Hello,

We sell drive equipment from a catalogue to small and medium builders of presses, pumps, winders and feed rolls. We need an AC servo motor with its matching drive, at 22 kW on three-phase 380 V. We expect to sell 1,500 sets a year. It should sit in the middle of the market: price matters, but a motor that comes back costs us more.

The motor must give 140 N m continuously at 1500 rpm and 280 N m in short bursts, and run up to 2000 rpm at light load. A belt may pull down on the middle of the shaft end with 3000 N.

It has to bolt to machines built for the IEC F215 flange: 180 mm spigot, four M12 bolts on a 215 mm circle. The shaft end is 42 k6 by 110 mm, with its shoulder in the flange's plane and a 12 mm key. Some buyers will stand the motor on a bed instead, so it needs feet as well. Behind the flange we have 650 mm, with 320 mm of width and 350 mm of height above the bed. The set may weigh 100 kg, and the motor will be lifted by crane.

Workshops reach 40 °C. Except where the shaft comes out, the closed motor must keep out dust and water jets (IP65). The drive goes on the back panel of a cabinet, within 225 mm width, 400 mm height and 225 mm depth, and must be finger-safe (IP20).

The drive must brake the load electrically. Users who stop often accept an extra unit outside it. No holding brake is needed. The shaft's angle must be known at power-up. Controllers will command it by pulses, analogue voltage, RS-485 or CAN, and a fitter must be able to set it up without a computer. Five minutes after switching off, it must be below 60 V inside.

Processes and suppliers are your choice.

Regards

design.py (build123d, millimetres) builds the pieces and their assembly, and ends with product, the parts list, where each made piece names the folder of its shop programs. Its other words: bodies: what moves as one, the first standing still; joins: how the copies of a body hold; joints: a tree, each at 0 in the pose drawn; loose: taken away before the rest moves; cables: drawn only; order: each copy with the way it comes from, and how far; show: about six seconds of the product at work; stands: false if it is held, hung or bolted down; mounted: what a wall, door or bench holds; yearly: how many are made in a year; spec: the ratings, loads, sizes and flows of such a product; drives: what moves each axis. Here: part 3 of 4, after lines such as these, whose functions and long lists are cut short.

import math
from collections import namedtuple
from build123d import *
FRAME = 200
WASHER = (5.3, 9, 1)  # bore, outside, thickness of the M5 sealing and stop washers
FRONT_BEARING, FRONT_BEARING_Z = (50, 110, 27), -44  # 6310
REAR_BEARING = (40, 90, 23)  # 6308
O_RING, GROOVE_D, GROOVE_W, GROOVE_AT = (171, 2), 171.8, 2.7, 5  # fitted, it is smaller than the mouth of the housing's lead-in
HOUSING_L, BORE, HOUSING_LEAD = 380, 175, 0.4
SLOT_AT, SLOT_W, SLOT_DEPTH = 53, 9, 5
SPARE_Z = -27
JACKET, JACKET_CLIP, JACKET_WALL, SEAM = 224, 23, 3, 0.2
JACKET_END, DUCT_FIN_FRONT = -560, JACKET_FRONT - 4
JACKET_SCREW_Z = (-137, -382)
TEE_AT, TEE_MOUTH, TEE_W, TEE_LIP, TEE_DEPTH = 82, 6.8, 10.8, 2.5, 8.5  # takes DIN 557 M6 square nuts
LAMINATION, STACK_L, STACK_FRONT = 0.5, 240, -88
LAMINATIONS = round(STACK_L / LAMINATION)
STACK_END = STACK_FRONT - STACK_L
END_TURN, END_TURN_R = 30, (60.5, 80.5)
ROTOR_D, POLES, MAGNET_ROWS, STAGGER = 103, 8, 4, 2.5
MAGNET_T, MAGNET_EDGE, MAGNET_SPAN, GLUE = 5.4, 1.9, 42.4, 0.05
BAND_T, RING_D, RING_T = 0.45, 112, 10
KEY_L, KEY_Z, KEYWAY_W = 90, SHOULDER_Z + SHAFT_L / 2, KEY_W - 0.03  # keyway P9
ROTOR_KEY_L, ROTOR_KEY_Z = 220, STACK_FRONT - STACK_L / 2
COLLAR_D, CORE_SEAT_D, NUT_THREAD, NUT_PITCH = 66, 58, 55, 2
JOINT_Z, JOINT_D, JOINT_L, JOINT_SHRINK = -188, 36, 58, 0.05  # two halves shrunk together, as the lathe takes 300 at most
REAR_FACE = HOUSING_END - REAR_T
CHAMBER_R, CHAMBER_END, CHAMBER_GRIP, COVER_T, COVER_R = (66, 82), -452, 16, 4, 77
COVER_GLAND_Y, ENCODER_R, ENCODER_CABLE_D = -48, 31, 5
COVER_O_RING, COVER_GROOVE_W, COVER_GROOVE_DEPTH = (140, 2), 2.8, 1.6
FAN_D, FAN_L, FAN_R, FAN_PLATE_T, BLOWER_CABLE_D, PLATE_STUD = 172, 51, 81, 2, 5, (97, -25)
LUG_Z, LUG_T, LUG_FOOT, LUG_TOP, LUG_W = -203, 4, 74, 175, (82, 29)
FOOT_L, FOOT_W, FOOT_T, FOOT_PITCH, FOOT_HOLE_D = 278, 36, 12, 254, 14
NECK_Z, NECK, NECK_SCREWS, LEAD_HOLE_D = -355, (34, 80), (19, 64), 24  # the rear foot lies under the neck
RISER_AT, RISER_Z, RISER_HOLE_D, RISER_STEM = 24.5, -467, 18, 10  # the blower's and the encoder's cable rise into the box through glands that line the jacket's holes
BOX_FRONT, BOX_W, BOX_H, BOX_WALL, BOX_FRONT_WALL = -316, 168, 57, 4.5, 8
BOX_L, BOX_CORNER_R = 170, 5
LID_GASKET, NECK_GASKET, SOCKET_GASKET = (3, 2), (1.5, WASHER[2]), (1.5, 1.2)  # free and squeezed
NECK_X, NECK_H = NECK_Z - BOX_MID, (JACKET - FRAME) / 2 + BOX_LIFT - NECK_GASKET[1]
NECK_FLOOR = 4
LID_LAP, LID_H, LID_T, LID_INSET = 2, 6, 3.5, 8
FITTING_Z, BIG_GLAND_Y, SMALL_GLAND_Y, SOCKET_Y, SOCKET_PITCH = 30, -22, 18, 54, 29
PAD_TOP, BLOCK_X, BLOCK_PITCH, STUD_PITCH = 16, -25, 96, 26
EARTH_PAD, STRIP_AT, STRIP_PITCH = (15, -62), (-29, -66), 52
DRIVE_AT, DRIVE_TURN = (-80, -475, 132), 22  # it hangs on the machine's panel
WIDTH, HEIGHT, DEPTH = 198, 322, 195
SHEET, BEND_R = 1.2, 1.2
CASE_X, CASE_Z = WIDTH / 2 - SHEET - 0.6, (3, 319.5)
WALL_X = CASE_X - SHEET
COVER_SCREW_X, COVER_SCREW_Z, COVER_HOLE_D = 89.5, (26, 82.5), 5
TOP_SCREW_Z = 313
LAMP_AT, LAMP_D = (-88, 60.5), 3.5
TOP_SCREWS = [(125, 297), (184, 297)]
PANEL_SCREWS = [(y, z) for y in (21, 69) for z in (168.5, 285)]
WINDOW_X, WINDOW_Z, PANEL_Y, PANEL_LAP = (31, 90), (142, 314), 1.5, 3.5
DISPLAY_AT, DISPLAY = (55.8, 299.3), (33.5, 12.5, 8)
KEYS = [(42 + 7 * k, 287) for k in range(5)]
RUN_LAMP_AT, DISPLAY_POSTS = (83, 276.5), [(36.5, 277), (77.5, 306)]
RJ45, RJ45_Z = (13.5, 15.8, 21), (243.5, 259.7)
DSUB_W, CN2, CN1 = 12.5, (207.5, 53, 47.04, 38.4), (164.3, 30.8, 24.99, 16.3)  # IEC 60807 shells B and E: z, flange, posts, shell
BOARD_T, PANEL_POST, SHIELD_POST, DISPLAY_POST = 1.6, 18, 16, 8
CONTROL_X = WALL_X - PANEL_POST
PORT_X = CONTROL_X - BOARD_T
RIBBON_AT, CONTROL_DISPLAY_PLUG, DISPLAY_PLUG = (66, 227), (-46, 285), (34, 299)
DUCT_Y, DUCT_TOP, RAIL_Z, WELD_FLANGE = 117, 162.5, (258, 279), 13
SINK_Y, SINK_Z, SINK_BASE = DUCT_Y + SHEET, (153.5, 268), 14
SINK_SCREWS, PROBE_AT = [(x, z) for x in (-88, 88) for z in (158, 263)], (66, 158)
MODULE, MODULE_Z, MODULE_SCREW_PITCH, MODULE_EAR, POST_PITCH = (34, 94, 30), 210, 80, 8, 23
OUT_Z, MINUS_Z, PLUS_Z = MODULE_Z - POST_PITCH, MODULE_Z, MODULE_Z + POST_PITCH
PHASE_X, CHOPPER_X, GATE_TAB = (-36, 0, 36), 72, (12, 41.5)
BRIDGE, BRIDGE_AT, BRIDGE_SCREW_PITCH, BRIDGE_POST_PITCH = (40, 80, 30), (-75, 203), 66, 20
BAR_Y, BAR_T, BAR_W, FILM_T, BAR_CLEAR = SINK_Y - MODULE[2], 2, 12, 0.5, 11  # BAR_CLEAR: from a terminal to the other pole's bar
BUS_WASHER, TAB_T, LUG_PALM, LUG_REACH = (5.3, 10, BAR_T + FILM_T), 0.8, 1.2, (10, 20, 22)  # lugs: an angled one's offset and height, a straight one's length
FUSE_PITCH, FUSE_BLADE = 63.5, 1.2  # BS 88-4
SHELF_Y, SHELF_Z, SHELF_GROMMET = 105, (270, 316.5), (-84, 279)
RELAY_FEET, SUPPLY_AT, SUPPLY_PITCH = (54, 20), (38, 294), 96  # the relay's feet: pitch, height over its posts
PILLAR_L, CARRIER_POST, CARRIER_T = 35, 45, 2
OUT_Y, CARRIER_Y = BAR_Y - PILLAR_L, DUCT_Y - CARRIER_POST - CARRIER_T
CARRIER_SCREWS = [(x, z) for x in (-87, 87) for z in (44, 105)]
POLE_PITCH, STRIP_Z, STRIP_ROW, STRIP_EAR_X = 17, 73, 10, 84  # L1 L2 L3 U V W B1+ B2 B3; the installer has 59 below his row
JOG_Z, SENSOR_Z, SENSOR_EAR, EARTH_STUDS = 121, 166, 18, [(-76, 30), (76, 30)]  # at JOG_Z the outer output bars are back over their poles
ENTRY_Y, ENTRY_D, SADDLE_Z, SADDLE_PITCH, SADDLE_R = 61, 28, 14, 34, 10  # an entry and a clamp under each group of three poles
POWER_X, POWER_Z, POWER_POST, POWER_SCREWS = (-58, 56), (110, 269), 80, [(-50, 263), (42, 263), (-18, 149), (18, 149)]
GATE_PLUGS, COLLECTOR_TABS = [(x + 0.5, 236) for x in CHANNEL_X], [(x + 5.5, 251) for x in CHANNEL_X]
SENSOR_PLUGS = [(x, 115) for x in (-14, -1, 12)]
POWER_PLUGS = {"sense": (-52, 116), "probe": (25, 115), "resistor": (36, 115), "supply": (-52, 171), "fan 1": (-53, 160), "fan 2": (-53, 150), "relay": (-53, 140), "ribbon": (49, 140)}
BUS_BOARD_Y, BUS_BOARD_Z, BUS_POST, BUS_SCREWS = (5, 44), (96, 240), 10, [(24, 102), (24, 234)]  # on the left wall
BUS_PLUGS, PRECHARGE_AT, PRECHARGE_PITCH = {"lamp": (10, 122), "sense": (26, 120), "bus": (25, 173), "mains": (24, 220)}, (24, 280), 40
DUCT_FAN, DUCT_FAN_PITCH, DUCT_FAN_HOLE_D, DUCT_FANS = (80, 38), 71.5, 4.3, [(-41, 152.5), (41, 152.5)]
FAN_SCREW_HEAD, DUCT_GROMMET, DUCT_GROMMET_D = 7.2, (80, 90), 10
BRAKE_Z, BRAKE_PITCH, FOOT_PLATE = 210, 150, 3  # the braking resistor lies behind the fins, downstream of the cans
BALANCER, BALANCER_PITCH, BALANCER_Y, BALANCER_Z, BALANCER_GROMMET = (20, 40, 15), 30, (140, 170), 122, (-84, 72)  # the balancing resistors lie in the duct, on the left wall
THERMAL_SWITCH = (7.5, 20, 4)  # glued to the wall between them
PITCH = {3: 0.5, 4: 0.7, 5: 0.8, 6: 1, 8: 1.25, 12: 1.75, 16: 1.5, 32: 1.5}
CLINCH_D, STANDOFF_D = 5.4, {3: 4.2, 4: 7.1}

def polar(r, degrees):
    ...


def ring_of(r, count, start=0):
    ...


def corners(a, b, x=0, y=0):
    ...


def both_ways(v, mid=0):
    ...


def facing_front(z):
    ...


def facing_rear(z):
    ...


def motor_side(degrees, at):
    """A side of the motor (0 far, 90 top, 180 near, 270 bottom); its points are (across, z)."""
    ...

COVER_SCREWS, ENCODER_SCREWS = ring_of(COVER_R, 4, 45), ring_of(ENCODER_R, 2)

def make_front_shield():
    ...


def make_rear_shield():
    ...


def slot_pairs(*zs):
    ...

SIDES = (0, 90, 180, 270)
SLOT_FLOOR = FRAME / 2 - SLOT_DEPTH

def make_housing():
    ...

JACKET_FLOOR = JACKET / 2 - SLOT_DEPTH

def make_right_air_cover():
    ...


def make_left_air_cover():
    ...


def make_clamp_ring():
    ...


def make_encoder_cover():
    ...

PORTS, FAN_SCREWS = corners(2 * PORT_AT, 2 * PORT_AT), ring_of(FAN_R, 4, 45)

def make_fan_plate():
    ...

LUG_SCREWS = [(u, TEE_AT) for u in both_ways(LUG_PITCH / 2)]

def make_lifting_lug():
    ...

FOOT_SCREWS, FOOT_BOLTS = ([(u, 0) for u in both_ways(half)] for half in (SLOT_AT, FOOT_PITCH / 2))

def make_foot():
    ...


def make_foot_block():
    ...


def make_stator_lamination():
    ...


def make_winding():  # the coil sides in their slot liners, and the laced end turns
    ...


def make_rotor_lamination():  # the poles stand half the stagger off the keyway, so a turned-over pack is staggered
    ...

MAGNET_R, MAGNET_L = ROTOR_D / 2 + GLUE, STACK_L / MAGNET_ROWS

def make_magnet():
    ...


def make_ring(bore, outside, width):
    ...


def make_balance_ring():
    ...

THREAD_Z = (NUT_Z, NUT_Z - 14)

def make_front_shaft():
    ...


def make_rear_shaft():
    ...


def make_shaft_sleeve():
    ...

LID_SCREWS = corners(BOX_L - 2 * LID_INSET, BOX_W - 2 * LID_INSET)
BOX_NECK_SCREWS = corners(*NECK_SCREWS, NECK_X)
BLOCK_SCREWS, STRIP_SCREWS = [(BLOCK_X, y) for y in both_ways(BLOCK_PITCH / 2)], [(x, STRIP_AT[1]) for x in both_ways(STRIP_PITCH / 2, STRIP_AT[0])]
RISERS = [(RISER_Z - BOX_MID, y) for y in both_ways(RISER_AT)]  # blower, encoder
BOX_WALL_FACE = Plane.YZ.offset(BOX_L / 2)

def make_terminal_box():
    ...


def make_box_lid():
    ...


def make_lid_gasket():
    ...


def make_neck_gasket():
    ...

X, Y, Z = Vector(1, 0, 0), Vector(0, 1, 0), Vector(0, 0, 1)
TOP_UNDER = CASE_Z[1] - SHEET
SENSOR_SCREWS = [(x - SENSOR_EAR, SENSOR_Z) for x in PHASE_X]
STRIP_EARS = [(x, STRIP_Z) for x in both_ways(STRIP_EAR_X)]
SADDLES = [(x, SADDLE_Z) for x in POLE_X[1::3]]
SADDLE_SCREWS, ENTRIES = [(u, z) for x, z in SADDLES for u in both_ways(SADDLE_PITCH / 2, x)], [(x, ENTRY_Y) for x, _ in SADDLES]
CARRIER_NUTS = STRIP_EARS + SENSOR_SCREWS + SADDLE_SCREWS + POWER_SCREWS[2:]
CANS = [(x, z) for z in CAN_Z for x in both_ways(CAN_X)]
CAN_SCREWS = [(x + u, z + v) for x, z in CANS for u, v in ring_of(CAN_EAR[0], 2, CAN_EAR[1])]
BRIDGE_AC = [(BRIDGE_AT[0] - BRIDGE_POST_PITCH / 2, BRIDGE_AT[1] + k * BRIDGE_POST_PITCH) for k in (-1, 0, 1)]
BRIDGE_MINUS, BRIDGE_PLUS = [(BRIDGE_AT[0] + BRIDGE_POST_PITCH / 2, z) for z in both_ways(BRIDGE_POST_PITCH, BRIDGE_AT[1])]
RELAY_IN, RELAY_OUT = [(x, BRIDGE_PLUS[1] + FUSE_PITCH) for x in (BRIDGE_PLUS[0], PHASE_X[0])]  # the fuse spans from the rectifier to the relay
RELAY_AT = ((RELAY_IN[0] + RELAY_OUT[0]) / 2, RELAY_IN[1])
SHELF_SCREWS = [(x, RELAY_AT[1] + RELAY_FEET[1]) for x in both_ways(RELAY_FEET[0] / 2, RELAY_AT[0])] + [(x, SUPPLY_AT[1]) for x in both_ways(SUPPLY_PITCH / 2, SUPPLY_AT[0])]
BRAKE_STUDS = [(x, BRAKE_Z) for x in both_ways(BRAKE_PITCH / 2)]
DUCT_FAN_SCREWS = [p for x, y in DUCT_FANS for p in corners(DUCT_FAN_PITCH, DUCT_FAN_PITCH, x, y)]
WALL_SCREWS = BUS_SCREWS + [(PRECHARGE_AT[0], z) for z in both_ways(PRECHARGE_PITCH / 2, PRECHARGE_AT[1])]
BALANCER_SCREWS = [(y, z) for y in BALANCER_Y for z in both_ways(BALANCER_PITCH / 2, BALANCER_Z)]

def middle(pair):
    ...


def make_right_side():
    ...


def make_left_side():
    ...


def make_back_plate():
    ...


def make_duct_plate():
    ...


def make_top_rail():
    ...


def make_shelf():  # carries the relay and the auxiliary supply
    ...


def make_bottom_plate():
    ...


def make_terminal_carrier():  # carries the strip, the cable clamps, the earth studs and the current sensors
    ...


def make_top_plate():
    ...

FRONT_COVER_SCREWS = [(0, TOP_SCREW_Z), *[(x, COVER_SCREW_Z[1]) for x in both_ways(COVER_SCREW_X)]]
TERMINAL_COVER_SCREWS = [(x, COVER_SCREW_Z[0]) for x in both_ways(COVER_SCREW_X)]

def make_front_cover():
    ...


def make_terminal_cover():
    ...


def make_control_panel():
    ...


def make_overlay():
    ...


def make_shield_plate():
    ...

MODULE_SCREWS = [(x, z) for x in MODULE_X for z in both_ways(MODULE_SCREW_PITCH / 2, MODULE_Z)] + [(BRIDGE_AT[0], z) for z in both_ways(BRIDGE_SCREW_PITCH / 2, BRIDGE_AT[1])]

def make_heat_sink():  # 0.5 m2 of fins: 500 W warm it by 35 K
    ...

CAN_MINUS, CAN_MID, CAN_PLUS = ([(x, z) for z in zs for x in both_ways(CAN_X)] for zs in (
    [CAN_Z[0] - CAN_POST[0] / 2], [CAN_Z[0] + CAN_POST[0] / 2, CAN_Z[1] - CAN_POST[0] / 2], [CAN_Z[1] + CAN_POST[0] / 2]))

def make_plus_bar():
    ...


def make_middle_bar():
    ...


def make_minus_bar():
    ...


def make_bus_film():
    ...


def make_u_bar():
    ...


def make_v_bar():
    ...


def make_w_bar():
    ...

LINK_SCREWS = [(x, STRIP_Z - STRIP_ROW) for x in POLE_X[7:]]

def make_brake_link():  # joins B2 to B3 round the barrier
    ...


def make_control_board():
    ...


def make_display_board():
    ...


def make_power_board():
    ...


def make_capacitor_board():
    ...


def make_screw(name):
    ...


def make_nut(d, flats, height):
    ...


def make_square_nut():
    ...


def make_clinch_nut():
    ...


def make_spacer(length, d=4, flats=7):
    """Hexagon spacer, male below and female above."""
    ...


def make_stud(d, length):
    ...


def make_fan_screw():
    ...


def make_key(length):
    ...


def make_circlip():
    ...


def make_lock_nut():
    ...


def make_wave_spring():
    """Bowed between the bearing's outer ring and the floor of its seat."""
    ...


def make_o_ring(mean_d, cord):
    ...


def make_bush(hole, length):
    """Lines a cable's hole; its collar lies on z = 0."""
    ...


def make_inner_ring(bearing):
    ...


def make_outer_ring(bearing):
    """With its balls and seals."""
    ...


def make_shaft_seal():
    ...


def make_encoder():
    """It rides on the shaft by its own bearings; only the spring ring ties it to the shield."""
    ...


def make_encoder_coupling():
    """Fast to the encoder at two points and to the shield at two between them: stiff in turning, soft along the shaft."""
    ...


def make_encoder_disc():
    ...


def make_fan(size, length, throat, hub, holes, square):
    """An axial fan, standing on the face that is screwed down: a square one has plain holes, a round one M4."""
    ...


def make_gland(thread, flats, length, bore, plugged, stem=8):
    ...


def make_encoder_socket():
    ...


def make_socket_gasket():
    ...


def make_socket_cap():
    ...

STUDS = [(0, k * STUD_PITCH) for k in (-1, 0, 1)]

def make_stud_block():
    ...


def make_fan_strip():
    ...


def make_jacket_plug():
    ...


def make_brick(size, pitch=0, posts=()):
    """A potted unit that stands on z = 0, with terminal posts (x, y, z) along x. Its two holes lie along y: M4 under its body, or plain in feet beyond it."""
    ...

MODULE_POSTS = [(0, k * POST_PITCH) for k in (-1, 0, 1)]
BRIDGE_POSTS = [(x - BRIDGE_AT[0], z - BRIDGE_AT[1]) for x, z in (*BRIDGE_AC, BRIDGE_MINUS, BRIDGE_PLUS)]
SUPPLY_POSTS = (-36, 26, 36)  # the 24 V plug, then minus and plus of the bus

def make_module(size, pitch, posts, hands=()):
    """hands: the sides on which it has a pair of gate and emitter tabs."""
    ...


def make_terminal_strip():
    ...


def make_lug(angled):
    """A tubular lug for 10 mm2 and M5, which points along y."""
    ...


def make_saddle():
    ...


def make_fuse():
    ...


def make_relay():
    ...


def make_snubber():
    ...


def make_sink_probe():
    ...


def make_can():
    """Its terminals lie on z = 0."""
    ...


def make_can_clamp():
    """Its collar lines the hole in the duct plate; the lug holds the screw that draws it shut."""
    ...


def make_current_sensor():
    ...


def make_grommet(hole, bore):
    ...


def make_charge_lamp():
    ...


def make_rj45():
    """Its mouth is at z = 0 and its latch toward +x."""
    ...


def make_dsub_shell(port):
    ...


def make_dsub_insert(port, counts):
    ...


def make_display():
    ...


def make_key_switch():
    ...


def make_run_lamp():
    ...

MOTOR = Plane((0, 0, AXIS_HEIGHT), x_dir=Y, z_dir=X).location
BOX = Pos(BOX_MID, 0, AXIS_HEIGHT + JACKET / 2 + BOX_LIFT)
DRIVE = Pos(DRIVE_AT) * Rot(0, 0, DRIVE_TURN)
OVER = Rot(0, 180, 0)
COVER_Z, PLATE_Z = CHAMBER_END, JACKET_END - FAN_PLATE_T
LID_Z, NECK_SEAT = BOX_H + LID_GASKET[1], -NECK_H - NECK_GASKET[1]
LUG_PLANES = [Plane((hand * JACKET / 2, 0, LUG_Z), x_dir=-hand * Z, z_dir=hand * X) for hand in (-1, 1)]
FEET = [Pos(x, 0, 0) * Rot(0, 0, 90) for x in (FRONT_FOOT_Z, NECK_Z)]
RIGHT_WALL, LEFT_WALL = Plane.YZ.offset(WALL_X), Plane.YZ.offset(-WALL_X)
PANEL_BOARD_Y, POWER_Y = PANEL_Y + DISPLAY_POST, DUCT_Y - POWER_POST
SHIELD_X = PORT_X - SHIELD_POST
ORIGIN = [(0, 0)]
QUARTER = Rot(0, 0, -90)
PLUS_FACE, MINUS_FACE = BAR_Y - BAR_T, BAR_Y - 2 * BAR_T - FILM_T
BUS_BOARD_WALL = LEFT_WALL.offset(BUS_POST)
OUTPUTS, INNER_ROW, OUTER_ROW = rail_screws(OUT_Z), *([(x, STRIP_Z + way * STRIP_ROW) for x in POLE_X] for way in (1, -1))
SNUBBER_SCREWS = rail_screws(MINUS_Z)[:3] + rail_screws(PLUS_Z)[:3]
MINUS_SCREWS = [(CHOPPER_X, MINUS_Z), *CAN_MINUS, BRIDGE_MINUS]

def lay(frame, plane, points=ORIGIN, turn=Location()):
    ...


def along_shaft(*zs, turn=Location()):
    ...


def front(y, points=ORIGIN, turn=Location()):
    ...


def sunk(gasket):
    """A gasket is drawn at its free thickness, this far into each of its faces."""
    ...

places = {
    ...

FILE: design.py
    "Cover O-ring": along_shaft(COVER_Z + COVER_GROOVE_DEPTH / 2),
    "Encoder cover": along_shaft(COVER_Z, turn=OVER),
    "Encoder cover screw": lay(MOTOR, facing_rear(COVER_Z - COVER_T), COVER_SCREWS),
    "Air cover screw": [at for side in SIDES for at in lay(MOTOR, motor_side(side, JACKET_FLOOR), slot_pairs(*JACKET_SCREW_Z))],
    "Earth screw": lay(MOTOR, motor_side(180, SLOT_FLOOR), [(-SLOT_AT, SPARE_Z)]),
    "Blower": along_shaft(JACKET_END),
    "Fan plate": along_shaft(PLATE_Z),
    "Fan plate screw": lay(MOTOR, facing_rear(PLATE_Z), PORTS),
    "Lifting lug": [at for plane in LUG_PLANES for at in lay(MOTOR, plane)],
    "Slot nut": [at for plane in LUG_PLANES for at in lay(MOTOR, plane.offset(-TEE_LIP), LUG_SCREWS)],
    "Lug screw": [at for plane in LUG_PLANES for at in lay(MOTOR, plane.offset(LUG_T), LUG_SCREWS)],
    "Foot": FEET,
    "Foot block": [FEET[0] * Pos(0, 0, FOOT_T)],
    "Foot screw": [at for foot in FEET for at in lay(foot, facing_rear(1), FOOT_SCREWS)],
    "Neck gasket": [BOX * Pos(NECK_X, 0, NECK_SEAT - sunk(NECK_GASKET))],
    "Stop washer": lay(BOX, facing_front(NECK_SEAT), BOX_NECK_SCREWS),
    "Terminal box": [BOX],
    "Lead bush": [BOX * Pos(NECK_X, 0, NECK_FLOOR - NECK_H)],
    "Neck screw": lay(BOX, facing_front(BOX_WALL), BOX_NECK_SCREWS),
    "Stud block": [BOX * Pos(BLOCK_X, 0, PAD_TOP)],
    "Stud washer": lay(BOX * Pos(BLOCK_X, 0, PAD_TOP), facing_front(14), STUDS),
    "Spring washer": lay(BOX * Pos(BLOCK_X, 0, PAD_TOP), facing_front(15.6), STUDS),
    "Stud nut": lay(BOX * Pos(BLOCK_X, 0, PAD_TOP), facing_front(16.1), STUDS),
    "Fan strip": [BOX * Pos(*STRIP_AT, PAD_TOP)],
    "Power gland": lay(BOX, BOX_WALL_FACE, [(BIG_GLAND_Y, FITTING_Z)]),
    "Small gland": lay(BOX, BOX_WALL_FACE, [(SMALL_GLAND_Y, FITTING_Z)]),
    "Inner gland": lay(MOTOR, facing_rear(COVER_Z - COVER_T), [(0, COVER_GLAND_Y)]) + lay(BOX, facing_front(BOX_WALL), RISERS),
    "Jacket plug": lay(MOTOR, motor_side(270, JACKET / 2), [(u, RISER_Z) for u in both_ways(RISER_AT)]),
    **dict.fromkeys(["Encoder socket", "Socket cap"], lay(BOX, BOX_WALL_FACE, [(SOCKET_Y, FITTING_Z)])),
    "Socket gasket": lay(BOX, BOX_WALL_FACE.offset(-sunk(SOCKET_GASKET)), [(SOCKET_Y, FITTING_Z)]),
    "Lid gasket": [BOX * Pos(0, 0, BOX_H - sunk(LID_GASKET))],
    "Box lid": [BOX * Pos(0, 0, LID_Z)],
    "Lid screw": lay(BOX, facing_front(LID_Z + LID_H), LID_SCREWS),
    "Block screw": lay(BOX, facing_front(PAD_TOP + 8), BLOCK_SCREWS + STRIP_SCREWS),
    "Box earth screw": lay(BOX, facing_front(PAD_TOP), [EARTH_PAD]),
    "Blower screw": lay(MOTOR, facing_rear(PLATE_Z), FAN_SCREWS),

    **dict.fromkeys(["Back plate", "Right side", "Left side", "Duct plate", "Top rail", "Shelf", "Bottom plate", "Top plate", "Front cover", "Terminal cover", "Control panel"], [DRIVE]),
    "Clinch nut": [*front(2 * SHEET, [(hand * COVER_SCREW_X, z) for hand in (1, -1) for z in COVER_SCREW_Z] + [(0, TOP_SCREW_Z)], OVER),
                   *lay(DRIVE, RIGHT_WALL.offset(-SHEET), TOP_SCREWS, OVER), *lay(DRIVE, LEFT_WALL.offset(SHEET), TOP_SCREWS)],

    "Duct nut": front(SINK_Y, CAN_SCREWS + CARRIER_SCREWS, OVER),
    "Shelf nut": front(SHELF_Y + SHEET, SHELF_SCREWS, OVER),
    "Carrier nut": front(CARRIER_Y + CARRIER_T, CARRIER_NUTS, OVER),
    "Earth stud": front(CARRIER_Y + CARRIER_T, EARTH_STUDS) + lay(MOTOR, facing_front(PLATE_Z), [PLATE_STUD]),
    "Earth nut": front(CARRIER_Y, EARTH_STUDS) + lay(MOTOR, facing_front(JACKET_END), [PLATE_STUD]),
    "Entry grommet": lay(DRIVE, facing_front(CASE_Z[0]), ENTRIES),
    "Duct grommet": front(SINK_Y, [DUCT_GROMMET]) + front(SHELF_Y + SHEET, [SHELF_GROMMET]) + front(SINK_Y, [BALANCER_GROMMET]),
    "Charge lamp": front(SHEET, [LAMP_AT], OVER),
    "Resistor stud": front(DEPTH, BRAKE_STUDS),
    "Braking resistor": front(DEPTH - SHEET, [(0, BRAKE_Z)], QUARTER),
    "Foot nut": front(DEPTH - SHEET - FOOT_PLATE, BRAKE_STUDS) + lay(DRIVE, BUS_BOARD_WALL.offset(BOARD_T), BUS_SCREWS),
    "Balancing resistor": lay(DRIVE, LEFT_WALL, [(y, BALANCER_Z) for y in BALANCER_Y]),
    "Thermal switch": lay(DRIVE, LEFT_WALL, [(middle(BALANCER_Y), BALANCER_Z)]),
    "Heat sink": [DRIVE * Pos(0, SINK_Y, 0)],
    "Sink thermistor": front(DUCT_Y, [PROBE_AT]),
    "Rectifier": front(SINK_Y, [BRIDGE_AT]),
    "Chopper module": front(SINK_Y, [(CHOPPER_X, MODULE_Z)]),
    "IGBT module": front(SINK_Y, [(x, MODULE_Z) for x in PHASE_X]),
    "Module screw": front(SINK_Y - MODULE_EAR, MODULE_SCREWS),
    "Can clamp": front(DUCT_Y, CANS),
    "Bus capacitor": front(BAR_Y, CANS, OVER),
    "Precharge relay": front(SHELF_Y, [RELAY_AT]),
    "Auxiliary supply": front(SHELF_Y, [SUPPLY_AT], QUARTER),
    "Bus fuse": front(BAR_Y, [(RELAY_IN[0], RELAY_IN[1] - FUSE_PITCH / 2)]),
    **dict.fromkeys(["Plus bar", "Middle bar"], front(BAR_Y)),
    "Bus film": front(PLUS_FACE),
    "Minus bar": front(PLUS_FACE - FILM_T),
    "Bus washer": front(BAR_Y, SNUBBER_SCREWS[:3] + MINUS_SCREWS) + front(PLUS_FACE, SNUBBER_SCREWS[3:]),
    "Snubber": front(MINUS_FACE, [(x, middle((MINUS_Z, PLUS_Z))) for x in PHASE_X]),
    "Bus screw": front(MINUS_FACE - TAB_T, SNUBBER_SCREWS) + front(MINUS_FACE, MINUS_SCREWS),
    "Angled lug": [at for post, turn in zip(BRIDGE_AC, (180, -90, 0)) for at in front(BAR_Y, [post], Rot(0, 0, turn))],  # each points to a free side
    "Terminal screw": [*front(PLUS_FACE, [*CAN_MID, *CAN_PLUS, (CHOPPER_X, PLUS_Z), RELAY_OUT]), *front(BAR_Y - FUSE_BLADE, [BRIDGE_PLUS, RELAY_IN]), *front(BAR_Y - LUG_PALM, BRIDGE_AC), *front(BAR_Y, OUTPUTS[3:])],
    "Output pillar": front(BAR_Y, OUTPUTS[:3]),
    "Carrier spacer": front(DUCT_Y, CARRIER_SCREWS),
    "Terminal carrier": front(CARRIER_Y + CARRIER_T),
    "Terminal strip": front(CARRIER_Y, [(0, STRIP_Z)]),
    "Cable clamp": front(CARRIER_Y, SADDLES),
    "Cable clamp screw": front(CARRIER_Y - SHEET, SADDLE_SCREWS),
    **dict.fromkeys(["U bar", "V bar", "W bar", "Brake link"], front(OUT_Y)),
    "Ring lug": front(OUT_Y, INNER_ROW[:3]),
    "Current sensor": front(CARRIER_Y, [(x, SENSOR_Z) for x in PHASE_X]),
    "Strip screw": [*front(OUT_Y - BAR_T, OUTPUTS[:3] + INNER_ROW[3:6] + LINK_SCREWS), *front(OUT_Y - LUG_PALM, INNER_ROW[:3]), *front(OUT_Y, INNER_ROW[6:] + OUTER_ROW[:7])],
    "Long screw": front(DUCT_Y - 4, CAN_SCREWS) + front(CARRIER_Y - 4, STRIP_EARS + SENSOR_SCREWS),
    "Power spacer": front(DUCT_Y, POWER_SCREWS[:2]),
    "Short spacer": front(CARRIER_Y, POWER_SCREWS[2:]),
    "Power board": front(POWER_Y),
    "Capacitor board": lay(DRIVE, BUS_BOARD_WALL),
    "Wall spacer": lay(DRIVE, BUS_BOARD_WALL, BUS_SCREWS, OVER),
    "Precharge resistor": lay(DRIVE, LEFT_WALL, [PRECHARGE_AT]),
    "Panel standoff": lay(DRIVE, RIGHT_WALL, PANEL_SCREWS, OVER),
    "Display standoff": front(PANEL_Y, DISPLAY_POSTS, OVER),
    "Overlay": front(PANEL_Y),
    "Display board": front(PANEL_BOARD_Y + BOARD_T),
    "Display": front(PANEL_BOARD_Y, [DISPLAY_AT]),
    "Key": front(PANEL_BOARD_Y, KEYS),
    "Run lamp": front(PANEL_BOARD_Y, [RUN_LAMP_AT]),
    "Display screw": front(PANEL_BOARD_Y + BOARD_T, DISPLAY_POSTS, OVER),
    "Control board": lay(DRIVE, Plane((CONTROL_X, 0, 0), x_dir=-Y, z_dir=-X)),
    "RJ45 jack": front(SHEET, [(PORT_X - RJ45[0] / 2, z) for z in RJ45_Z]),
    **dict.fromkeys(["CN2 shell", "CN2 insert"], front(PANEL_Y + 1, [(PORT_X - DSUB_W / 2, CN2[0])])),
    **dict.fromkeys(["CN1 shell", "CN1 insert"], front(PANEL_Y + 1, [(PORT_X - DSUB_W / 2, CN1[0])])),
    "Shield spacer": lay(DRIVE, Plane.YZ.offset(PORT_X), PANEL_SCREWS, OVER),
    "Shield plate": lay(DRIVE, Plane.YZ.offset(SHIELD_X - SHEET)),
    "Duct fan": lay(DRIVE, facing_front(TOP_UNDER), DUCT_FANS, OVER),
    "Fan screw": lay(DRIVE, facing_front(CASE_Z[1]), DUCT_FAN_SCREWS),
    "Inner screw": [*front(DUCT_Y, SINK_SCREWS), *front(SHELF_Y - FOOT_PLATE, SHELF_SCREWS), *front(CARRIER_Y, CARRIER_SCREWS), *front(POWER_Y - BOARD_T, POWER_SCREWS),
                    *lay(DRIVE, Plane.YZ.offset(SHIELD_X - SHEET), PANEL_SCREWS, OVER)],
    "Case screw": [*lay(DRIVE, RIGHT_WALL.offset(SHEET), PANEL_SCREWS + TOP_SCREWS), *lay(DRIVE, LEFT_WALL.offset(-SHEET), TOP_SCREWS + WALL_SCREWS, OVER), *front(0, FRONT_COVER_SCREWS + TERMINAL_COVER_SCREWS),
                   *lay(DRIVE, LEFT_WALL.offset(-SHEET), BALANCER_SCREWS, OVER)],
}
# The motor's screws are set with medium thread lock; the drive's carry captive spring washers, which are left out
SCREWS = {
    "Clamp screw": "ISO4762 M5x40", "Shield screw": "ISO4762 M8x25", "Encoder hub screw": "ISO4762 M4x12", "Small screw": "ISO7045 M3x8", "Encoder cover screw": "ISO4762 M4x12",
    "Air cover screw": "ISO7045 M4x20", "Earth screw": "ISO7045 M4x8", "Fan plate screw": "ISO4762 M5x12", "Lug screw": "ISO4762 M6x12", "Foot screw": "ISO10642 M8x40",
    "Neck screw": "ISO4762 M5x25", "Lid screw": "ISO7045 M5x16", "Block screw": "ISO7045 M5x16", "Box earth screw": "ISO7045 M5x8", "Blower screw": "ISO7045 M4x10",
    "Module screw": "ISO7045 M5x16", "Terminal screw": "ISO7045 M5x10", "Long screw": "ISO7045 M4x12", "Display screw": "ISO7045 M3x8", "Inner screw": "ISO7045 M4x8", "Case screw": "ISO7045 M4x8",
    "Bus screw": "ISO7045 M5x12", "Strip screw": "ISO7045 M5x10", "Cable clamp screw": "ISO7045 M4x8",
}


def copies(name, piece=None):
    piece = make_screw(SCREWS[name]) if piece is None else piece
    return [at * piece for at in places[name]]


if __name__ == "__main__":
    assembly = Compound(children=[
        *copies("Housing", make_housing()),  # Housing
        *copies("Front shield", make_front_shield()),  # Front shield
        *copies("Rear shield", make_rear_shield()),  # Rear shield
        *copies("Right air cover", make_right_air_cover()),  # Right air cover
        *copies("Left air cover", make_left_air_cover()),  # Left air cover
        *copies("Stator lamination", make_stator_lamination()),  # Stator lamination
        *copies("Winding", make_winding()),  # Winding
        *copies("Front shaft", make_front_shaft()),  # Front shaft
        *copies("Rear shaft", make_rear_shaft()),  # Rear shaft
        *copies("Rotor lamination", make_rotor_lamination()),  # Rotor lamination
        *copies("Magnet", make_magnet()),  # Magnet
        *copies("Balance ring", make_balance_ring()),  # Balance ring
        *copies("Lock nut", make_lock_nut()),  # Lock nut
        *copies("Shaft sleeve", make_shaft_sleeve()),  # Shaft sleeve
        *copies("Circlip", make_circlip()),  # Circlip
        *copies("Clamp ring", make_clamp_ring()),  # Clamp ring
        *copies("Shaft seal", make_shaft_seal()),  # Shaft seal
        *copies("Wave spring", make_wave_spring()),  # Wave spring
        *copies("Encoder", make_encoder()),  # Encoder
        *copies("Encoder coupling", make_encoder_coupling()),  # Encoder coupling
        *copies("Encoder disc", make_encoder_disc()),  # Encoder disc
        *copies("Cover O-ring", make_o_ring(sum(COVER_O_RING), COVER_O_RING[1])),  # Cover O-ring
        *copies("Encoder cover", make_encoder_cover()),  # Encoder cover
        *copies("Fan plate", make_fan_plate()),  # Fan plate
        *copies("Lifting lug", make_lifting_lug()),  # Lifting lug
        *copies("Foot", make_foot()),  # Foot
        *copies("Foot block", make_foot_block()),  # Foot block
        *copies("Neck gasket", make_neck_gasket()),  # Neck gasket
        *copies("Terminal box", make_terminal_box()),  # Terminal box
        *copies("Stud block", make_stud_block()),  # Stud block
        *copies("Fan strip", make_fan_strip()),  # Fan strip
        *copies("Socket gasket", make_socket_gasket()),  # Socket gasket
        *copies("Encoder socket", make_encoder_socket()),  # Encoder socket
        *copies("Socket cap", make_socket_cap()),  # Socket cap
        *copies("Lid gasket", make_lid_gasket()),  # Lid gasket
        *copies("Box lid", make_box_lid()),  # Box lid
        *copies("O-ring", make_o_ring((GROOVE_D + BORE) / 2, O_RING[1])),  # O-ring
        *copies("Lead bush", make_bush(LEAD_HOLE_D, NECK_FLOOR + NECK_GASKET[1] + (FRAME - BORE) / 2 + 1)),  # Lead bush
        *copies("Jacket plug", make_jacket_plug()),  # Jacket plug
        *copies("Sealing washer", make_ring(*WASHER)),  # Sealing washer
        *copies("Stop washer", make_ring(*WASHER)),  # Stop washer
        *copies("Spring washer", make_ring(6.4, 12, 0.5)),  # Spring washer
        *copies("Thermistor", make_brick((4, 12, 3))),  # Thermistor
        *copies("Magnet band", make_ring(2 * (MAGNET_R + MAGNET_T), 2 * (MAGNET_R + MAGNET_T + BAND_T), STACK_L)),  # Magnet band
        *copies("Rotor key", make_key(ROTOR_KEY_L)),  # Rotor key
        *copies("Shaft key", make_key(KEY_L)),  # Shaft key
        *copies("Front bearing inner", make_inner_ring(FRONT_BEARING)),  # Front bearing inner
        *copies("Front bearing outer", make_outer_ring(FRONT_BEARING)),  # Front bearing outer
        *copies("Rear bearing inner", make_inner_ring(REAR_BEARING)),  # Rear bearing inner
        *copies("Rear bearing outer", make_outer_ring(REAR_BEARING)),  # Rear bearing outer
        *copies("Blower", make_fan(FAN_D, FAN_L, 148, 84, FAN_SCREWS, False)),  # Blower
        *copies("Slot nut", make_square_nut()),  # Slot nut
        *copies("Stud washer", make_ring(6.4, 12, 1.6)),  # Stud washer
        *copies("Stud nut", make_nut(6, 10, 5.2)),  # Stud nut
        *copies("Power gland", make_gland(32, 36, 29, 21, True)),  # Power gland
        *copies("Small gland", make_gland(16, 21, 22, 8, True)),  # Small gland
        *copies("Inner gland", make_gland(16, 21, 22, BLOWER_CABLE_D, False, RISER_STEM)),  # Inner gland
        *copies("Clamp screw"),  # Clamp screw
        *copies("Shield screw"),  # Shield screw
        *copies("Encoder hub screw"),  # Encoder hub screw
        *copies("Small screw"),  # Small screw
        *copies("Encoder cover screw"),  # Encoder cover screw
        *copies("Air cover screw"),  # Air cover screw
        *copies("Earth screw"),  # Earth screw
        *copies("Fan plate screw"),  # Fan plate screw
        *copies("Blower screw"),  # Blower screw
        *copies("Lug screw"),  # Lug screw
        *copies("Foot screw"),  # Foot screw
        *copies("Neck screw"),  # Neck screw
        *copies("Lid screw"),  # Lid screw
        *copies("Block screw"),  # Block screw
        *copies("Box earth screw"),  # Box earth screw
        *copies("Back plate", make_back_plate()),  # Back plate
        *copies("Right side", make_right_side()),  # Right side
        *copies("Left side", make_left_side()),  # Left side
        *copies("Duct plate", make_duct_plate()),  # Duct plate
        *copies("Top rail", make_top_rail()),  # Top rail
        *copies("Bottom plate", make_bottom_plate()),  # Bottom plate
        *copies("Shelf", make_shelf()),  # Shelf
        *copies("Terminal carrier", make_terminal_carrier()),  # Terminal carrier
        *copies("Top plate", make_top_plate()),  # Top plate
        *copies("Front cover", make_front_cover()),  # Front cover
        *copies("Terminal cover", make_terminal_cover()),  # Terminal cover
        *copies("Control panel", make_control_panel()),  # Control panel
        *copies("Overlay", make_overlay()),  # Overlay
        *copies("Shield plate", make_shield_plate()),  # Shield plate
        *copies("Heat sink", make_heat_sink()),  # Heat sink
        *copies("Plus bar", make_plus_bar()),  # Plus bar
        *copies("Middle bar", make_middle_bar()),  # Middle bar
        *copies("Bus film", make_bus_film()),  # Bus film
        *copies("Minus bar", make_minus_bar()),  # Minus bar
        *copies("U bar", make_u_bar()),  # U bar
        *copies("V bar", make_v_bar()),  # V bar
        *copies("W bar", make_w_bar()),  # W bar
        *copies("Brake link", make_brake_link()),  # Brake link
        *copies("Capacitor board", make_capacitor_board()),  # Capacitor board
        *copies("Power board", make_power_board()),  # Power board
        *copies("Control board", make_control_board()),  # Control board
        *copies("Display board", make_display_board()),  # Display board
        *copies("Clinch nut", make_clinch_nut()),  # Clinch nut
        *copies("Duct nut", make_clinch_nut()),  # Duct nut
        *copies("Shelf nut", make_clinch_nut()),  # Shelf nut
        *copies("Carrier nut", make_clinch_nut()),  # Carrier nut
        *copies("Charge lamp", make_charge_lamp()),  # Charge lamp
        *copies("Terminal strip", make_terminal_strip()),  # Terminal strip
        *copies("Cable clamp", make_saddle()),  # Cable clamp
        *copies("Angled lug", make_lug(True)),  # Angled lug
        *copies("Ring lug", make_lug(False)),  # Ring lug
        *copies("Snubber", make_snubber()),  # Snubber
        *copies("Bus washer", make_ring(*BUS_WASHER)),  # Bus washer
        *copies("Can clamp", make_can_clamp()),  # Can clamp
        *copies("Current sensor", make_current_sensor()),  # Current sensor
        *copies("Display", make_display()),  # Display
        *copies("Run lamp", make_run_lamp()),  # Run lamp
        *copies("Earth stud", make_stud(5, 15)),  # Earth stud
        *copies("Resistor stud", make_stud(4, 10)),  # Resistor stud
        *copies("Earth nut", make_nut(5, 8, 4.7)),  # Earth nut
        *copies("Panel standoff", make_ring(4, STANDOFF_D[4], PANEL_POST)),  # Panel standoff
        *copies("Display standoff", make_ring(3, STANDOFF_D[3], DISPLAY_POST)),  # Display standoff
        *copies("Entry grommet", make_grommet(ENTRY_D, 0)),  # Entry grommet
        *copies("Duct grommet", make_grommet(DUCT_GROMMET_D, 7)),  # Duct grommet
        *copies("Braking resistor", make_brick((60, 140, 10), BRAKE_PITCH, [(30, y, 5) for y in (52, 58, 64)])),  # Braking resistor
        *copies("Foot nut", make_nut(4, 7, 3.2)),  # Foot nut
        *copies("Sink thermistor", make_sink_probe()),  # Sink thermistor
        *copies("Rectifier", make_module(BRIDGE, BRIDGE_SCREW_PITCH, BRIDGE_POSTS)),  # Rectifier
        *copies("Chopper module", make_module(MODULE, MODULE_SCREW_PITCH, MODULE_POSTS, [-1])),  # Chopper module
        *copies("IGBT module", make_module(MODULE, MODULE_SCREW_PITCH, MODULE_POSTS, [-1, 1])),  # IGBT module
        *copies("Bus capacitor", make_can()),  # Bus capacitor
        *copies("Power spacer", make_spacer(POWER_POST)),  # Power spacer
        *copies("Short spacer", make_spacer(CARRIER_Y - POWER_Y)),  # Short spacer
        *copies("Carrier spacer", make_spacer(CARRIER_POST)),  # Carrier spacer
        *copies("Wall spacer", make_spacer(BUS_POST)),  # Wall spacer
        *copies("Output pillar", make_spacer(PILLAR_L, 5, 10)),  # Output pillar
        *copies("Shield spacer", make_spacer(SHIELD_POST)),  # Shield spacer
        *copies("Auxiliary supply", make_brick((44, 86, 28), SUPPLY_PITCH, [(22, y, 20) for y in SUPPLY_POSTS])),  # Auxiliary supply
        *copies("Precharge relay", make_relay()),  # Precharge relay
        *copies("Precharge resistor", make_brick((30, 64, 15), PRECHARGE_PITCH)),  # Precharge resistor
        *copies("Balancing resistor", make_brick(BALANCER, BALANCER_PITCH)),  # Balancing resistor
        *copies("Thermal switch", make_brick(THERMAL_SWITCH)),  # Thermal switch
        *copies("Bus fuse", make_fuse()),  # Bus fuse
        *copies("Fan screw", make_fan_screw()),  # Fan screw
        *copies("Key", make_key_switch()),  # Key
        *copies("RJ45 jack", make_rj45()),  # RJ45 jack
        *copies("CN2 shell", make_dsub_shell(CN2)),  # CN2 shell
        *copies("CN2 insert", make_dsub_insert(CN2, (15, 15, 14))),  # CN2 insert
        *copies("CN1 shell", make_dsub_shell(CN1)),  # CN1 shell
        *copies("CN1 insert", make_dsub_insert(CN1, (5, 5, 5))),  # CN1 insert
        *copies("Duct fan", make_fan(*DUCT_FAN, 77, 34, corners(DUCT_FAN_PITCH, DUCT_FAN_PITCH), True)),  # Duct fan
        *copies("Module screw"),  # Module screw
        *copies("Terminal screw"),  # Terminal screw
        *copies("Bus screw"),  # Bus screw
        *copies("Strip screw"),  # Strip screw
        *copies("Cable clamp screw"),  # Cable clamp screw
        *copies("Long screw"),  # Long screw
        *copies("Display screw"),  # Display screw
        *copies("Inner screw"),  # Inner screw
        *copies("Case screw"),  # Case screw
    ])


# ---------------------------------------------------------------- product
def named(piece, *numbers):
    return [f"{piece}-{k}" for k in numbers or range(1, len(places[piece]) + 1)]


def run(piece, first, last):
    return named(piece, *range(first, last + 1))


def every(*pieces):
    return [copy for piece in pieces for copy in named(piece)]


def made(name, material, finish, **more):
    return {name: {"folder": name.lower().replace(" ", "_"), "material": material, "finish": finish, **more}}


def bought(name, what, material, finish, grams=None, **more):
    return {name: {"bought": what, "material": material, "finish": finish, **({"grams": grams} if grams else {}), **more}}


def threads(points, d, z, male=False, pitch=None):
    return [{"male": male, "d": d, "pitch": pitch or PITCH[d], "from": [x, y, z[0]], "to": [x, y, z[1]]} for x, y in points]


def joined(copies_, others, how):
    return [[a, b, how] for a, b in zip(copies_, others if isinstance(others, list) else [others] * len(copies_))]


def put(copies_, way=None, travel=40, **more):
    return {"put": copies_, **({"from": list(way), "travel": travel} if way is not None else {}), **more}


def group(name, *steps_):
    return {"group": name, "steps": list(steps_)}


def point(frame, p):
    return (frame * Pos(p)).position


def cable(d, colour, *through):
    """Through the given points, each met in the direction halfway between those of the stretches before and after it."""
    ways = [(through[min(k + 1, len(through) - 1)] - p).normalized() + (p - through[max(k - 1, 0)]).normalized() if 0 < k < len(through) - 1
            else through[max(k, 1)] - through[max(k, 1) - 1] for k, p in enumerate(through)]
    return {"d": d, "finish": f"{colour} plastic", "through": [["frame", list(p), list(way.normalized())] for p, way in zip(through, ways)]}


def in_motor(*points):
    return [point(MOTOR, p) for p in points]


def in_box(*points):
    return [point(BOX, p) for p in points]


def in_drive(*points):
    return [point(DRIVE, p) for p in points]


def motor_cables():
    """The winding's leads rise through the housing's lead hole. The encoder's and the blower's cable stay outside the closed motor, and are pushed up through the box's floor."""
    def rise(u, v):
        return in_motor((u, BORE / 2 + 1, NECK_Z + v), (u, JACKET / 2 - 4, NECK_Z + v))

    def riser(k):
        return in_box(*[(*RISERS[k], z) for z in (-9, -5, BOX_WALL + 20, BOX_WALL + 23)])

    lug_z = strip_z = PAD_TOP + 18
    outlet, socket_x, (sx, sy) = JACKET_END + FAN_L, BOX_L / 2 - 10, STRIP_AT
    plug = (0, 6 - FAN_D / 2, outlet + 14)
    service_loop = [plug, (-8, -77, outlet + 27), (-40, -70, outlet + 33), (-84, -36, outlet + 26), (-90, 14, outlet + 22), (-54, 52, outlet + 30), (-28, 84, RISER_Z - 2)]
    earth = (*EARTH_PAD, PAD_TOP + 4)
    leads = [cable(6, colour, *in_motor((u, END_TURN_R[1] - 1, NECK_Z + v)), *rise(u, v), *in_box((NECK_X - 14, (u + y) / 2, 30 + v), (BLOCK_X + 25, y, lug_z + 2), (BLOCK_X + 5, y, lug_z)))
             for colour, (u, v), (_, y) in zip(("red", "yellow", "blue"), ((-6.8, 2), (0, 7.2), (6.8, 2)), STUDS)]
    return [
        *leads,
        cable(ENCODER_CABLE_D, "grey", *in_motor((0, -30, REAR_FACE - 24.5), (0, COVER_GLAND_Y + 5, REAR_FACE - 29), *[(0, COVER_GLAND_Y, COVER_Z + v) for v in (4, 0, -25, -28)],
                                                 (2, COVER_GLAND_Y + 22, outlet + 10), (12, 30, outlet + 18), (22, 80, RISER_Z - 3)), *riser(1),
              *in_box((RISERS[1][0] + 10, RISER_AT + 10, 46), (BLOCK_X - 8, SOCKET_Y, 47), (10, SOCKET_Y + 6, 38), (socket_x - 25, SOCKET_Y + 2, FITTING_Z), (socket_x, SOCKET_Y + 2, FITTING_Z))),
        cable(BLOWER_CABLE_D, "black", *in_motor(*service_loop), *riser(0), *in_box((RISERS[0][0] + 4, -RISER_AT - 11, 46), (sx - 20, sy + 10, 49), (sx - 6, sy, strip_z))),
        cable(2, "green", *in_box((sx + 12, sy, strip_z), (sx + 20, sy, strip_z + 10), (earth[0] - 8, sy + 2, strip_z + 2), earth)),
        cable(2, "green", *in_motor((*PLATE_STUD, JACKET_END + 13), (92, -36, outlet - 6), (76, -46, outlet + 9), (64, -49, outlet))),
        cable(2.5, "white", *in_motor((24, 71, STACK_END - END_TURN - 1.5), (16, 76, NECK_Z - 10), (3, 82, NECK_Z - 7)), *rise(0, -6),
              *in_box((NECK_X - 8, 8, 16), (NECK_X - 4, 34, 24), (socket_x - 18, SOCKET_Y - 5, FITTING_Z - 2), (socket_x, SOCKET_Y - 4, FITTING_Z))),
    ]

def drive_cables():
    def lead(d, colour, *points):
        return cable(d, colour, *in_drive(*points))

    def pair(d, colour, *points, apart=X):
        """Two cores side by side; the second is black."""
        return [lead(d, core, *[Vector(p) + apart * way * (d / 2 + 0.1) for p in points]) for core, way in ((colour, -1), ("black", 1))]

    def screw(at, y=BAR_Y - 5):
        return at[0], y, at[1]

    def plug(place, height=7):
        """Comes down square onto a plug of the power board."""
        x, z = POWER_PLUGS.get(place, place)
        return (x, POWER_Y - BOARD_T - height - 6, z), (x, POWER_Y - BOARD_T - height, z)

    def wall_plug(name, along=0, height=11):
        """Leaves a plug of the capacitor board."""
        (y, z), x = BUS_PLUGS[name], BUS_POST + BOARD_T + height - WALL_X
        return (x, y + along, z), (x + 3, y + along, z)

    def over_the_board(x, place, height=7):
        """Round the power board's upper edge."""
        return (x, POWER_Y + 7, POWER_Z[1] - 1), (x, POWER_Y - 2, POWER_Z[1] + 5), ((x + place[0]) / 2, POWER_Y - 14, POWER_Z[1] - 3), (place[0], POWER_Y - 19, place[1] + 5), plug(place, height)[1]

    def under_the_board(x, place):
        u, z = POWER_PLUGS.get(place, place)
        return (x, POWER_Y + 6, POWER_Z[0] + 2), (u, POWER_Y - 3, POWER_Z[0] - 7), (u, POWER_Y - 16, POWER_Z[0] - 2), plug(place)[1]

    def down_the_side(y, name, height=7):
        """Along the power board's left edge."""
        return (POWER_X[0] - 3, y, 268), (POWER_X[0] - 3, y, 200), (POWER_X[0] + 1, 17, POWER_PLUGS[name][1] + 8), plug(name, height)[1]

    def into_lug(k):
        x, z = INNER_ROW[k]
        return [(x, OUT_Y - 4.3, z + LUG_REACH[2] + v) for v in (3, -8)]

    def out_of_lug(k, offset_, bend):
        """Forward out of an angled lug, and round a quarter turn toward bend."""
        start, way, r = Vector(screw(BRIDGE_AC[k], BAR_Y - LUG_REACH[1])) + offset_ * LUG_REACH[0], Vector(bend).normalized(), 19
        return [start + Y * 8, *[start + way * (r - u) - Y * v for u, v in ring_of(r, 8)[:3]]]

    (gx, gz), (sx, sz), pole_y = DUCT_GROMMET, SHELF_GROMMET, OUT_Y - 5
    supply = [(SUPPLY_AT[0] + v, SHELF_Y - 20, SUPPLY_AT[1] - 25.5) for v in SUPPLY_POSTS]
    resistor = [(x, DEPTH - SHEET - 5, BRAKE_Z - 31) for x in (52, 58, 64)]
    tabs = [x + hand * GATE_TAB[0] for x in PHASE_X for hand in (-1, 1)] + [CHOPPER_X - GATE_TAB[0]]
    collectors = [p for x in PHASE_X for p in ([(x, OUT_Y - 7, OUT_Z), (x - 5, POWER_Y + 8, OUT_Z + 14), (x - 5, POWER_Y + 8, 250)], [(x, MINUS_FACE - 5, PLUS_Z), (x + 1, 66, PLUS_Z + 12), (x + 5, 52, 256)])]
    collectors.append([screw(OUTPUTS[3]), (64, 79, 200), (63, 79, 238), (55, 72, 248), (54, 52, 256)])
    gate_ways, collector_ways = (-43.5, -31, -16, 0, 17, 31, 49), (-39.5, -26, -10, 6, 23, 36, 54)  # between the power board's spacers

    def through_duct(u, v):
        return (gx + u + 3, 176, 138 + v), (gx + u + 4, 140, gz + v + 6), (gx + u, SINK_Y + 3, gz + v), (gx + u, DUCT_Y - 4, gz + v), (gx + u - 5, 92, gz + v + 8), (gx + u - 8, 79, 114 + v)

    def from_balancer(k, way, post, face):
        """From a balancing resistor's lower end, through the grommet, to a can's terminal."""
        (x, z), foot, u, v = BALANCER_GROMMET, BALANCER_Z - BALANCER[1] / 2, 1.2 * way, 1.2 - 2.4 * k
        start, y = BALANCER[2] / 2 - WALL_X + 3 * way, BALANCER_Y[k]
        return ((start, y, foot), (start, y, foot - 6), (x + 2 * u, y - 9, z + v + 4), (x + u, SINK_Y + 3, z + v), (x + u, DUCT_Y - 12, z + v),
                (x + u + 6, BAR_Y, (2 * z + post[1]) / 3), (post[0] - 14, face - 5, (z + 9 * post[1]) / 10), screw(post, face - 4))

    return [
        lead(6, "brown", *out_of_lug(2, Z, -Z), (-85, 49, 160), (-72, 49, 124), *into_lug(0)),
        lead(6, "black", *out_of_lug(0, -Z, (1, 0, -1.3)), (-63, 49, 138), *into_lug(1)),
        lead(6, "grey", *out_of_lug(1, X, (1, 0, -1.6)), (-57, 49, 166), (-49, 49, 138), *into_lug(2)),
        *[lead(1.6, colour, screw(post), (-92, 72, post[1] + 6), (-92, 54, 205 + 8 * k), (-78, 47, 212 + 7 * k), (-68, 36 - 6 * k, 221), *wall_plug("mains", 8 - 8 * k)[::-1])
          for k, (colour, post) in enumerate(zip(("black", "grey", "brown"), BRIDGE_AC))],
        *[lead(1.6, colour, *wall_plug("bus", 8 * k - 8), (-67, 26 + 6 * k, 162), (-76, 46, 136 + 4 * k), (-76, 62, 132 + 6 * k), (-68, 77, z), screw(post, y))
          for k, colour, z, post, y in ((0, "red", 132, CAN_PLUS[0], PLUS_FACE - 4), (2, "blue", 160, BRIDGE_MINUS, MINUS_FACE - 4))],
        *[lead(1.6, colour, *from_balancer(k, way, post, face)) for colour, k, way, post, face in (
            ("red", 0, -1, CAN_PLUS[0], PLUS_FACE), ("white", 0, 1, CAN_MID[2], PLUS_FACE), ("white", 1, 1, CAN_MID[0], PLUS_FACE), ("blue", 1, -1, CAN_MINUS[0], MINUS_FACE))],
        *pair(1.6, "red", *wall_plug("sense"), (-62, 19, 118), (-56, 17, 116), plug("sense", 11)[1], apart=Z),
        lead(2.2, "black", (LAMP_AT[0], SHEET + 9, LAMP_AT[1]), (-84, 20, 66), (-68, 16, 98), (-68, 11, 118), *wall_plug("lamp", 0, 2)[::-1]),  # the light pipe
        *[lead(2, "white", (15 - WALL_X, PRECHARGE_AT[0], z), (-72, 34, z), (post[0] - 2, 58, z), screw(post)) for post, z in ((RELAY_IN, 282), (RELAY_OUT, 290))],
        lead(4, "red", screw(CAN_PLUS[1], PLUS_FACE - 4), (56, 78, 130), (60, 62, 122), (44, 49, 106), screw(INNER_ROW[6], pole_y)),
        lead(4, "white", screw(OUTPUTS[3]), (72, 80, 170), (74, 79, 140), (70, 60, 120), (56, 49, 102), screw(INNER_ROW[7], pole_y)),
        lead(3, "white", resistor[0], (56, 187, 166), (72, 187, 150), *through_duct(-1.6, 0), (64, 64, 118), (50, 58, 108), (36, 49, 98), screw(INNER_ROW[6], pole_y)),
        lead(3, "white", resistor[2], (68, 187, 167), (81, 187, 152), *through_duct(1.6, 0), (78, 62, 117), (71, 49, 102), screw(INNER_ROW[8], pole_y)),
        lead(1.8, "yellow", resistor[1], (62, 187, 167), (77, 187, 152), *through_duct(0, 2.3), (68, 66, 128), (52, 46, 124), *under_the_board(40, "resistor")),
        # the thermal switch on the wall, in series with the braking resistor's own
        lead(1.8, "yellow", *[(THERMAL_SWITCH[2] / 2 - WALL_X, middle(BALANCER_Y), BALANCER_Z + THERMAL_SWITCH[1] / 2 + v) for v in (0, 8)],
             (-90, 166, 147.5), (-84, 185, 149), (-66, 185, 160), (-6, 184, 163), (44, 183, 163), (55, 182.8, 168), resistor[1]),
        lead(1.8, "white", (PROBE_AT[0], DUCT_Y - 6, PROBE_AT[1]), (67, 98, 150), (66, 74, 136), (48, 45, 132), *under_the_board(29, "probe")),
        *[lead(2, colour, screw((CHOPPER_X, z), y), (x, 79, z + 10), (x, 80, 256), post) for colour, z, y, x, post in (("blue", MINUS_Z, MINUS_FACE - 4, 84, supply[1]), ("red", PLUS_Z, PLUS_FACE - 4, 76, supply[2]))],
        *pair(2, "red", supply[0], (2, 79, 261), (0, 66, 272), (-14, 52, 284), (-52, 22, 284), *down_the_side(18, "supply", 11), apart=Y + Z),
        *pair(1.4, "yellow", (RELAY_AT[0], SHELF_Y - 45, RELAY_AT[1] + RELAY_FEET[1]), (-54, 42, 300), *down_the_side(32, "relay"), apart=X),
        *[core for k, (x, y) in enumerate(DUCT_FANS) for v in [3.2 * k - 1.6] for core in pair(
            1.4, "red", (x, y - DUCT_FAN[0] / 2, 284 + 3 * k), (x - 10, 109.5, 283 + 4 * k), (sx + 10, 111, sz + v + 1), (sx, SHELF_Y + 4, sz + v), (sx, SHELF_Y - 4, sz + v), (sx + 4, 70, sz + v - 2),
            (-66, 40, 276 + v), *down_the_side(23 + 4 * k, f"fan {k + 1}"), apart=X + Z * 0.3)],
        *[core for tab, way, place in zip(tabs, gate_ways, GATE_PLUGS) for z in [MODULE_Z + GATE_TAB[1]] for core in pair(
            1.4, "orange", (tab, BAR_Y, z), (tab, BAR_Y - 6, z), ((tab + 3 * way) / 4, 68, z + 2), *over_the_board(way, place))],
        *[lead(1.4, "violet", *start, *over_the_board(way, place, 9)) for start, way, place in zip(collectors, collector_ways, COLLECTOR_TABS)],
        *[lead(3, "grey", (x + 10, OUT_Y + 6, SENSOR_Z - 8), (x + 11, OUT_Y + 2, SENSOR_Z - 15), (x + 11, OUT_Y - 8, SENSOR_Z - 22), *under_the_board(place[0], place)) for x, place in zip(PHASE_X, SENSOR_PLUGS)],
        lead(1.2, "grey", *plug("ribbon", 9)[::-1], (58, 18, 138), (67, 32, 140), (68, 48, 165), (68, 56, 205), (PORT_X - 9, RIBBON_AT[0] - 4, RIBBON_AT[1])),
        *pair(2.5, "white", (DISPLAY_PLUG[0], PANEL_BOARD_Y + BOARD_T + 6, DISPLAY_PLUG[1]), (38, 34, 300), (56, 45, 301), (PORT_X - 6, -CONTROL_DISPLAY_PLUG[0], CONTROL_DISPLAY_PLUG[1] + 2), apart=Z),
    ]


RIGHT, BACK = Vector(*polar(1, DRIVE_TURN), 0), Vector(*polar(1, DRIVE_TURN + 90), 0)
BLACK, GREY, STEEL = "#26262a paint", "#5b616b paint", "mild steel S235"
FRONT_6310, REAR_6308 = "ball bearing 6310-2RS C3, 50 x 110 x 27", "ball bearing 6308-2RS C3, 40 x 90 x 23"
ENCODER = "hollow-shaft absolute encoder 23 bit, RS-485, 5 V, 48 x 32, with its spring stator coupling for 0.8 of axial travel each way"
ROTOR = every("Front shaft", "Rear shaft", "Rotor lamination", "Magnet", "Magnet band", "Balance ring", "Lock nut", "Rotor key", "Shaft key",
              "Front bearing inner", "Rear bearing inner", "Circlip", "Encoder disc", "Encoder hub screw")
PER_ROW = LAMINATIONS // MAGNET_ROWS
AT_JOINT = round((STACK_FRONT - JOINT_Z) / LAMINATION)
PACKS = [run("Rotor lamination", row * PER_ROW + 1, (row + 1) * PER_ROW) for row in range(MAGNET_ROWS)]

product = {
    "name": "22 kW AC servo motor with its drive",
    "yearly": 1500,
    "pieces": {
        **made("Front shield", "aluminium A356", "aluminium", inside=BLACK),
        **{k: v for name in ("Rear shield", "Terminal box", "Box lid") for k, v in made(name, "aluminium A356", BLACK).items()},
        **{k: v for name in ("Housing", "Right air cover", "Left air cover") for k, v in made(name, "aluminium 6063-T6", BLACK).items()},
        **{k: v for name in ("Stator lamination", "Rotor lamination") for k, v in made(name, "electrical steel M400-50A", "steel").items()},
        **made("Front shaft", "steel C45", "steel"),
        **made("Rear shaft", "steel C45", "steel", threads=threads(ORIGIN, NUT_THREAD, THREAD_Z, True, NUT_PITCH)),
        **made("Balance ring", "aluminium 6061-T6", "aluminium"),
        **made("Shaft sleeve", "HDPE", "#f0ee10 plastic", flexible=True),
        **made("Clamp ring", STEEL, "zinc steel"),
        **made("Encoder cover", "aluminium 5052-H32", BLACK),
        **{k: v for name in ("Neck gasket", "Lid gasket") for k, v in made(name, "foam", "black rubber").items()},  # closed-cell EPDM
        **made("Fan plate", "steel DC01", BLACK),
        **{k: v for name in ("Lifting lug", "Foot", "Foot block") for k, v in made(name, STEEL, BLACK).items()},
        **{k: v for name in ("Back plate", "Right side", "Left side", "Duct plate", "Top rail", "Shelf", "Bottom plate", "Top plate", "Front cover", "Terminal cover", "Control panel")
           for k, v in made(name, "steel DC01", GREY).items()},
        **made("Shield plate", "galvanised steel DX51D", "zinc steel"),
        **made("Terminal carrier", "galvanised steel DX51D", "zinc steel"),
        **made("Bus film", "PC V0", "black plastic"),
        **made("Overlay", "PC", "#45484d plastic"),
        **made("Heat sink", "aluminium 6063-T6", "aluminium"),
        **{k: v for name in ("Plus bar", "Middle bar", "Minus bar", "U bar", "V bar", "W bar", "Brake link") for k, v in made(name, "copper", "tin").items()},
        **{k: v for name in ("Capacitor board", "Power board", "Control board", "Display board") for k, v in made(name, "FR4", "green plastic").items()},

        # 66 turns in series on 5.9 mWb a pole give 3.1 N m an ampere, and 190 V between lines at 1000 rpm.
        # At 140 N m the winding loses 1140 W and the iron 300 W. Ducts, fins and skin shed 30 W/K, and the winding lies 35 K over the housing: 125 C at 40 C of air.
        **bought("Winding", "enamelled copper wire 2 x 0.95, class F, wound in place in aramid slot liners: 36 coils of 22 turns, 4 paths, 3 phases in star, 8 poles, 380 V 44.7 A", "copper", "copper", 7350),
        **bought("Sealing washer", "copper sealing washer DIN 7603 A 5 x 9 x 1", "copper", "copper"),
        **bought("Stop washer", "washer ISO 7092 M5, 9 x 1", "steel", "zinc steel"),
        **bought("Lead bush", f"push-in insulating bush for a {LEAD_HOLE_D} hole", "PA6", "black plastic"),
        **bought("Jacket plug", f"snap-in blanking plug for an {RISER_HOLE_D} hole", "PA6", "black plastic"),
        **bought("Thermistor", "PTC winding thermistor 150 C, DIN 44081, sensor and leads with reinforced insulation for 690 V", "PBT-GF30", "white plastic", 0.3),
        **bought("Magnet", "NdFeB arc magnet N38UH, 60 x 38 x 5.4", "steel", "nickel", 75),
        **bought("Magnet band", "glass-fibre banding tape, class H", "PBT-GF30", "#c9b470 plastic", 70),
        **bought("Lock nut", "prevailing-torque shaft nut M55 x 2, DIN 981 size KM11", "steel", "steel", threads=threads(ORIGIN, NUT_THREAD, (0, 11), pitch=NUT_PITCH)),
        **bought("Rotor key", "parallel key DIN 6885 A 12 x 8 x 220", "steel", "steel"),
        **bought("Shaft key", "parallel key DIN 6885 A 12 x 8 x 90", "steel", "steel"),
        **bought("Circlip", "circlip DIN 471 50 x 2", "spring steel", "blackened steel", flexible=True),
